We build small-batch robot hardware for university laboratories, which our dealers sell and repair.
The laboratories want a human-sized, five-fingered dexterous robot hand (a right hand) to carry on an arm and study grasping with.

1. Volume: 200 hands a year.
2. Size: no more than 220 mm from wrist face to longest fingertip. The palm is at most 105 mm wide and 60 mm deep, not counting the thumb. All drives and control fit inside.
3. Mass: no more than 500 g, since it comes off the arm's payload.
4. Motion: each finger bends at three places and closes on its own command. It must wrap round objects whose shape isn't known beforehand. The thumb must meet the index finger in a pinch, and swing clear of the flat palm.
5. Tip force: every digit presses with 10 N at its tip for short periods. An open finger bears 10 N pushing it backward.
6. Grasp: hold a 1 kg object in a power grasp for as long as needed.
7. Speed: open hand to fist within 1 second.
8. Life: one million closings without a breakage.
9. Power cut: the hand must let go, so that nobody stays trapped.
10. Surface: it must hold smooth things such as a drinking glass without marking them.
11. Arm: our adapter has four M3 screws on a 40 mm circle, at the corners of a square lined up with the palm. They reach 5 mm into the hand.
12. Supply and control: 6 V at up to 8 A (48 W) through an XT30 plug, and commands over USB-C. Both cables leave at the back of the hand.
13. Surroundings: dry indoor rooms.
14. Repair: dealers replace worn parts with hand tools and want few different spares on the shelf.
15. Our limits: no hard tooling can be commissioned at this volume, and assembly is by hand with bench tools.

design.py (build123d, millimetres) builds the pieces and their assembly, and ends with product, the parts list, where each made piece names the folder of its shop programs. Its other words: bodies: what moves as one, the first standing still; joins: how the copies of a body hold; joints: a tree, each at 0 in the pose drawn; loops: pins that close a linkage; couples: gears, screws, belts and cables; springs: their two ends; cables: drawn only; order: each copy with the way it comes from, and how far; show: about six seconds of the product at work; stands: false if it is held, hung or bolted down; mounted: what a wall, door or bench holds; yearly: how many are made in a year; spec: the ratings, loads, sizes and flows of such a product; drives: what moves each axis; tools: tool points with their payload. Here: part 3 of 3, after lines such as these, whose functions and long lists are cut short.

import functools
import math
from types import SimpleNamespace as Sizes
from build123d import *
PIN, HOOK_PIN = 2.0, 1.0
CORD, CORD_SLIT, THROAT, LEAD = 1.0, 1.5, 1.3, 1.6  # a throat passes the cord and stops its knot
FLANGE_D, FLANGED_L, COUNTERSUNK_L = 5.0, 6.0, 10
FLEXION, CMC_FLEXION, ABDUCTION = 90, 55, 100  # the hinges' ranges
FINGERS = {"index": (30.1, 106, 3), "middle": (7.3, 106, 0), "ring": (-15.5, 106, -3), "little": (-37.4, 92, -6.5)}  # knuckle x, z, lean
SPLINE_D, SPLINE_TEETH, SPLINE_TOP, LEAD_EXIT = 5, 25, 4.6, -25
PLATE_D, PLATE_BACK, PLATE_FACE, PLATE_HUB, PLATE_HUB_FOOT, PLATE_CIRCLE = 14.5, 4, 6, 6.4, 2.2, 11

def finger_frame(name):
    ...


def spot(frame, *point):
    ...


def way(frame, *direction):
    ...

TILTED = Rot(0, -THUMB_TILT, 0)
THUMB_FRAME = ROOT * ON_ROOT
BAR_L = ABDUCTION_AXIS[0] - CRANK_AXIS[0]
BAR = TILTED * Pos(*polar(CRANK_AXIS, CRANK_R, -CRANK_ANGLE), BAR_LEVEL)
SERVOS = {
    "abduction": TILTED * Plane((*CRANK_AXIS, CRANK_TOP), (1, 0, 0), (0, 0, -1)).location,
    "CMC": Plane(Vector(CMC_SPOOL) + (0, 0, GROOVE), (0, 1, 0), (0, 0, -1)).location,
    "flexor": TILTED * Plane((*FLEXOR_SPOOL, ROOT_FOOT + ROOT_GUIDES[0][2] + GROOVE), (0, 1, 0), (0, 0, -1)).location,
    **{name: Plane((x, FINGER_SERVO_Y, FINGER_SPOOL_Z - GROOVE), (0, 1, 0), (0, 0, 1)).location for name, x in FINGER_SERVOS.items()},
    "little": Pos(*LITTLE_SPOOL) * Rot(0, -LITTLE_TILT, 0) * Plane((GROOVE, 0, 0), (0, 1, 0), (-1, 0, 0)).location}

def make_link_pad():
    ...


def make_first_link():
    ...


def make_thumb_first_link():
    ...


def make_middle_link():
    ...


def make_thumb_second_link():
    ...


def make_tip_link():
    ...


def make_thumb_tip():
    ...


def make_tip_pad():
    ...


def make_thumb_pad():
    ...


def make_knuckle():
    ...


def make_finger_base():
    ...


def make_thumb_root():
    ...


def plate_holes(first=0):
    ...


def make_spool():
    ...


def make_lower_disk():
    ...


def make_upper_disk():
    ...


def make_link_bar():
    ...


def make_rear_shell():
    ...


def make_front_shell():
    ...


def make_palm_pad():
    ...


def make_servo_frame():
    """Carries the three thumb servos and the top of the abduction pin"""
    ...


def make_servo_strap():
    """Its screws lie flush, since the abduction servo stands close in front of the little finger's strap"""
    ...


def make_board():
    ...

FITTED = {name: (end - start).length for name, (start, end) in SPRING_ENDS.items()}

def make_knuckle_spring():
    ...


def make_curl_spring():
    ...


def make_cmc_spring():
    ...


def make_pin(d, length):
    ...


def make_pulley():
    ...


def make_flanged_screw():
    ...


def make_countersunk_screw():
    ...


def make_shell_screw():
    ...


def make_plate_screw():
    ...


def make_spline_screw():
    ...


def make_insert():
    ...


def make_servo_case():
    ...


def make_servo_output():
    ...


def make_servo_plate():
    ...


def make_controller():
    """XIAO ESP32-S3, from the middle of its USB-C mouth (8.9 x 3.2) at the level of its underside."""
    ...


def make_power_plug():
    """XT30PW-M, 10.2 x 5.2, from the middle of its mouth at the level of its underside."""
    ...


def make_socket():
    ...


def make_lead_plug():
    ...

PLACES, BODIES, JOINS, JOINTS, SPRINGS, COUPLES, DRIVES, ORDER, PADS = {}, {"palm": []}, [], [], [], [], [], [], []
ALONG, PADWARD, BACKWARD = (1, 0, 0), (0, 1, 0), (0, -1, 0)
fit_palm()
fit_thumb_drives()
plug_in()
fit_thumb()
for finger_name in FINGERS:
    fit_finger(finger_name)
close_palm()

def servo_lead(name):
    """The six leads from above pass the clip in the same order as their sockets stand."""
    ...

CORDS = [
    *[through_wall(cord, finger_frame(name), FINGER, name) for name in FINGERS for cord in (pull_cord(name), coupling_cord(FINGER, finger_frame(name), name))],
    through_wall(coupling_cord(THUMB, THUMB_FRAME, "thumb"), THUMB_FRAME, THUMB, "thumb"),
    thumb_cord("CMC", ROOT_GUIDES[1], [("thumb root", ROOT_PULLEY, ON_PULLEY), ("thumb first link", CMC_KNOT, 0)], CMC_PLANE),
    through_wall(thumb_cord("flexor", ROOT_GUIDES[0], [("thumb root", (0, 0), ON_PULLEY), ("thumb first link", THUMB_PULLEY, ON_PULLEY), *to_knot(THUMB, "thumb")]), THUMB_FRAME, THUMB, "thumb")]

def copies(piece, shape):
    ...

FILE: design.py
if __name__ == "__main__":
    assembly = Compound(children=[
        *copies("Rear shell", make_rear_shell()),  # Rear shell
        *copies("Front shell", make_front_shell()),  # Front shell
        *copies("Servo frame", make_servo_frame()),  # Servo frame
        *copies("Servo strap", make_servo_strap()),  # Servo strap
        *copies("Finger base", make_finger_base()),  # Finger base
        *copies("Knuckle", make_knuckle()),  # Knuckle
        *copies("First link", make_first_link()),  # First link
        *copies("Middle link", make_middle_link()),  # Middle link
        *copies("Tip link", make_tip_link()),  # Tip link
        *copies("Thumb root", make_thumb_root()),  # Thumb root
        *copies("Thumb first link", make_thumb_first_link()),  # Thumb first link
        *copies("Thumb second link", make_thumb_second_link()),  # Thumb second link
        *copies("Thumb tip", make_thumb_tip()),  # Thumb tip
        *copies("Spool", make_spool()),  # Spool
        *copies("Upper disk", make_upper_disk()),  # Upper disk
        *copies("Lower disk", make_lower_disk()),  # Lower disk
        *copies("Link bar", make_link_bar()),  # Link bar
        *copies("Tip pad", make_tip_pad()),  # Tip pad
        *copies("Link pad", make_link_pad()),  # Link pad
        *copies("Thumb pad", make_thumb_pad()),  # Thumb pad
        *copies("Palm pad", make_palm_pad()),  # Palm pad
        *copies("Knuckle spring", make_knuckle_spring()),  # Knuckle spring
        *copies("Curl spring", make_curl_spring()),  # Curl spring
        *copies("CMC spring", make_cmc_spring()),  # CMC spring
        *copies("Board", make_board()),  # Board
        *copies("Controller", make_controller()),  # Controller
        *copies("Power plug", make_power_plug()),  # Power plug
        *copies("Socket", make_socket()),  # Socket
        *copies("Lead plug", make_lead_plug()),  # Lead plug
        *copies("Servo", make_servo_case()),  # Servo
        *copies("Servo output", make_servo_output()),  # Servo output
        *copies("Servo plate", make_servo_plate()),  # Servo plate
        *copies("Pulley", make_pulley()),  # Pulley
        *copies("Pin 1x10", make_pin(HOOK_PIN, 10)),  # Pin 1x10
        *copies("Pin 2x10", make_pin(PIN, 10)),  # Pin 2x10
        *copies("Pin 2x14", make_pin(PIN, 14)),  # Pin 2x14
        *copies("Pin 2x20", make_pin(PIN, 20)),  # Pin 2x20
        *copies("Pin 2x30", make_pin(PIN, 30)),  # Pin 2x30
        *copies("Flanged screw", make_flanged_screw()),  # Flanged screw
        *copies("Countersunk screw", make_countersunk_screw()),  # Countersunk screw
        *copies("Shell screw", make_shell_screw()),  # Shell screw
        *copies("Plate screw", make_plate_screw()),  # Plate screw
        *copies("Spline screw", make_spline_screw()),  # Spline screw
        *copies("Insert", make_insert()),  # Insert
    ])


def made(names, material, finish):
    return {name: {"folder": name.lower().replace(" ", "_"), "material": material, "finish": finish} for name in names}


def thread(male, d, pitch, start, end, at=(0, 0)):
    return {"male": male, "d": d, "pitch": pitch, "from": [*at, start], "to": [*at, end]}


def steel_screw(name, *sizes):
    return {"bought": name, "material": "stainless steel 304", "finish": "stainless steel", "threads": [thread(True, *sizes)]}


def closing(knuckle, curl, names=FINGERS):
    return {f"{name} MCP": knuckle for name in names} | {f"{name} PIP": curl for name in names}


TIP_FORCE, TIP_POINT = 10, 84  # N, and how far along a digit it acts: a bent finger's stall force, and the push that an open one bears on its stops
PAYLOAD = 1  # kg in a power grasp, which the four fingertips share
SERVO = "serial bus servo HLS3606M, coreless, 6 V 1.1 A, 0.59 N m, with magnetic encoder"
product = {
    "name": "Five-finger tendon hand",
    "yearly": 200,

    "pieces": {
        **made(["Rear shell", "Front shell", "Servo frame", "Servo strap", "Finger base", "Knuckle", "First link", "Middle link", "Tip link", "Thumb root", "Thumb first link",
                "Thumb second link", "Thumb tip", "Spool", "Upper disk", "Lower disk", "Link bar"], "PA12", "#c4c3bc plastic"),
        **made(["Tip pad", "Link pad", "Thumb pad", "Palm pad"], "silicone", "#a3a1a2 rubber"),
        **made(FITTED, "spring steel", "steel"),
        **made(["Board"], "FR4", "green plastic"),
        "Controller": {"bought": "controller module XIAO ESP32-S3 with USB-C, 3.3 V", "material": "FR4", "finish": "steel", "grams": 3},
        "Power plug": {"bought": "power connector XT30PW-M, 15 A", "material": "PA6", "finish": "#e8941e plastic", "grams": 1.5},
        "Socket": {"bought": "3-pin header PicoBlade 53047-0310", "material": "PA6", "finish": "white plastic", "grams": 0.1},
        "Lead plug": {"bought": "3-pin plug PicoBlade 51021-0300, crimped to the servo's lead", "material": "PA6", "finish": "white plastic", "grams": 0.1},
        "Servo": {"bought": SERVO, "material": "aluminium 6061-T6", "finish": "black paint", "grams": 20},
        "Servo output": {"bought": SERVO, "material": "steel C45", "finish": "steel", "grams": 1, "threads": [thread(False, 2.3, 0.4, SPLINE_TOP, -0.5)]},
        "Servo plate": {"bought": "servo output plate, 25 teeth, 6 x M2", "material": "aluminium 6061-T6", "finish": "aluminium", "grams": 0.8,
                        "threads": [thread(False, 2, 0.4, PLATE_FACE, PLATE_BACK, at) for at in plate_holes() + plate_holes(60)]},
        "Pulley": {"bought": "ball bearing MR52ZZ, 2 x 5 x 2.5", "material": "bearing steel 100Cr6", "finish": "steel", "grams": 0.2},
        **{f"Pin {size}": {"bought": f"knurled hinge pin {size}, undersized h9", "material": "stainless steel 420", "finish": "stainless steel"} for size in ("1x10", "2x10", "2x14", "2x20", "2x30")},
        "Flanged screw": steel_screw("flanged self-tapping screw M2x6", 2, -0.6, 0, -FLANGED_L),
        "Countersunk screw": steel_screw("countersunk self-tapping screw M2x10", 2, -0.6, -1, -COUNTERSUNK_L),
        "Shell screw": steel_screw("round-head self-tapping screw M3x10", 3, -1, 0, -10),
        "Plate screw": {"bought": "ISO7045 M2x4"},
        "Spline screw": steel_screw("pan head screw M2.3x5", 2.3, 0.4, 0, -5),
        "Insert": {"bought": "INSERT M3x5.7"}},
    "bodies": BODIES,
    "joins": JOINS,
    "joints": JOINTS,
    "loops": [{"between": ["link bar", "thumb root"], "at": tuple(spot(BAR, BAR_L, 0, 0)), "axis": tuple(way(TILTED, 0, 0, 1))}],
    "couples": COUPLES,
    "drives": DRIVES,
    "springs": SPRINGS,
    "tools": [{"on": f"Tip link-{k}", "at": tuple(spot(finger_frame(name), TIP_POINT, 9, 0)), "payload_kg": PAYLOAD / len(FINGERS)} for k, name in enumerate(FINGERS, 1)],
    # Servo rail: 6 V, 8 A at most, through the XT30 plug and the board's copper planes. The regulated 10 A supply, its fuse and its switch lie outside the hand.
    # Controller rail: 5 V, 0.5 A at most, from the host by USB-C. Bus driver rail: 3.3 V, 10 mA, from the board's regulator on the servo rail. The two share only ground.
    # Each of the seven servos holds its own driver and encoder, draws 1.1 A at stall, and eases off when it is hot. Its three-core lead carries 6 V, ground and the
    # half-duplex bus to its own socket, which has its own resettable fuse. The hand has no brake, fan, stop button or further sensor: with the 6 V off, the grip lets go.
    # The first eleven are braided cords of 680 N, which carry no current. The leads are flat, and are drawn round
    "cables": [{"d": CORD, "finish": "dark grey plastic", "through": cord} for cord in CORDS]
    + [{"d": LEAD, "finish": "black rubber", "through": servo_lead(name)} for name in SERVOS],
    "order": ORDER,
    "show": [
        {"move": {"thumb abduction": 65} | closing(FLEXION, 0, ["index"]), "seconds": 0.9},
        {"move": {"thumb CMC": 25, "thumb MCP": 17} | closing(FLEXION, 10, ["index"]), "seconds": 0.7},
        {"move": {"thumb abduction": 95, "thumb CMC": 0, "thumb MCP": 0} | closing(FLEXION, 0), "seconds": 1},
        {"move": closing(FLEXION, 65), "seconds": 0.7},
        {"move": {"thumb CMC": 30, "thumb MCP": 40}, "seconds": 0.7},
        {"move": {"thumb CMC": 0, "thumb MCP": 0}, "seconds": 0.5},
        {"move": closing(FLEXION, 0), "seconds": 0.6},
        {"move": {"thumb abduction": 0} | closing(0, 0), "seconds": 0.9}],
    "stands": False,
    "mounted": ["Rear shell-1"],
    "spec": {"size": [None, None, 198], "grams": 389, "volts": 6, "watts": 48,
             "loads": [{"on": tip, "newtons": TIP_FORCE, "way": tuple(way(frame, *BACKWARD)), "at": tuple(spot(frame, TIP_POINT, 0, 0))}
                       for tip, frame in (("Tip link-2", finger_frame("middle")), ("Thumb tip-1", THUMB_FRAME))]},
}
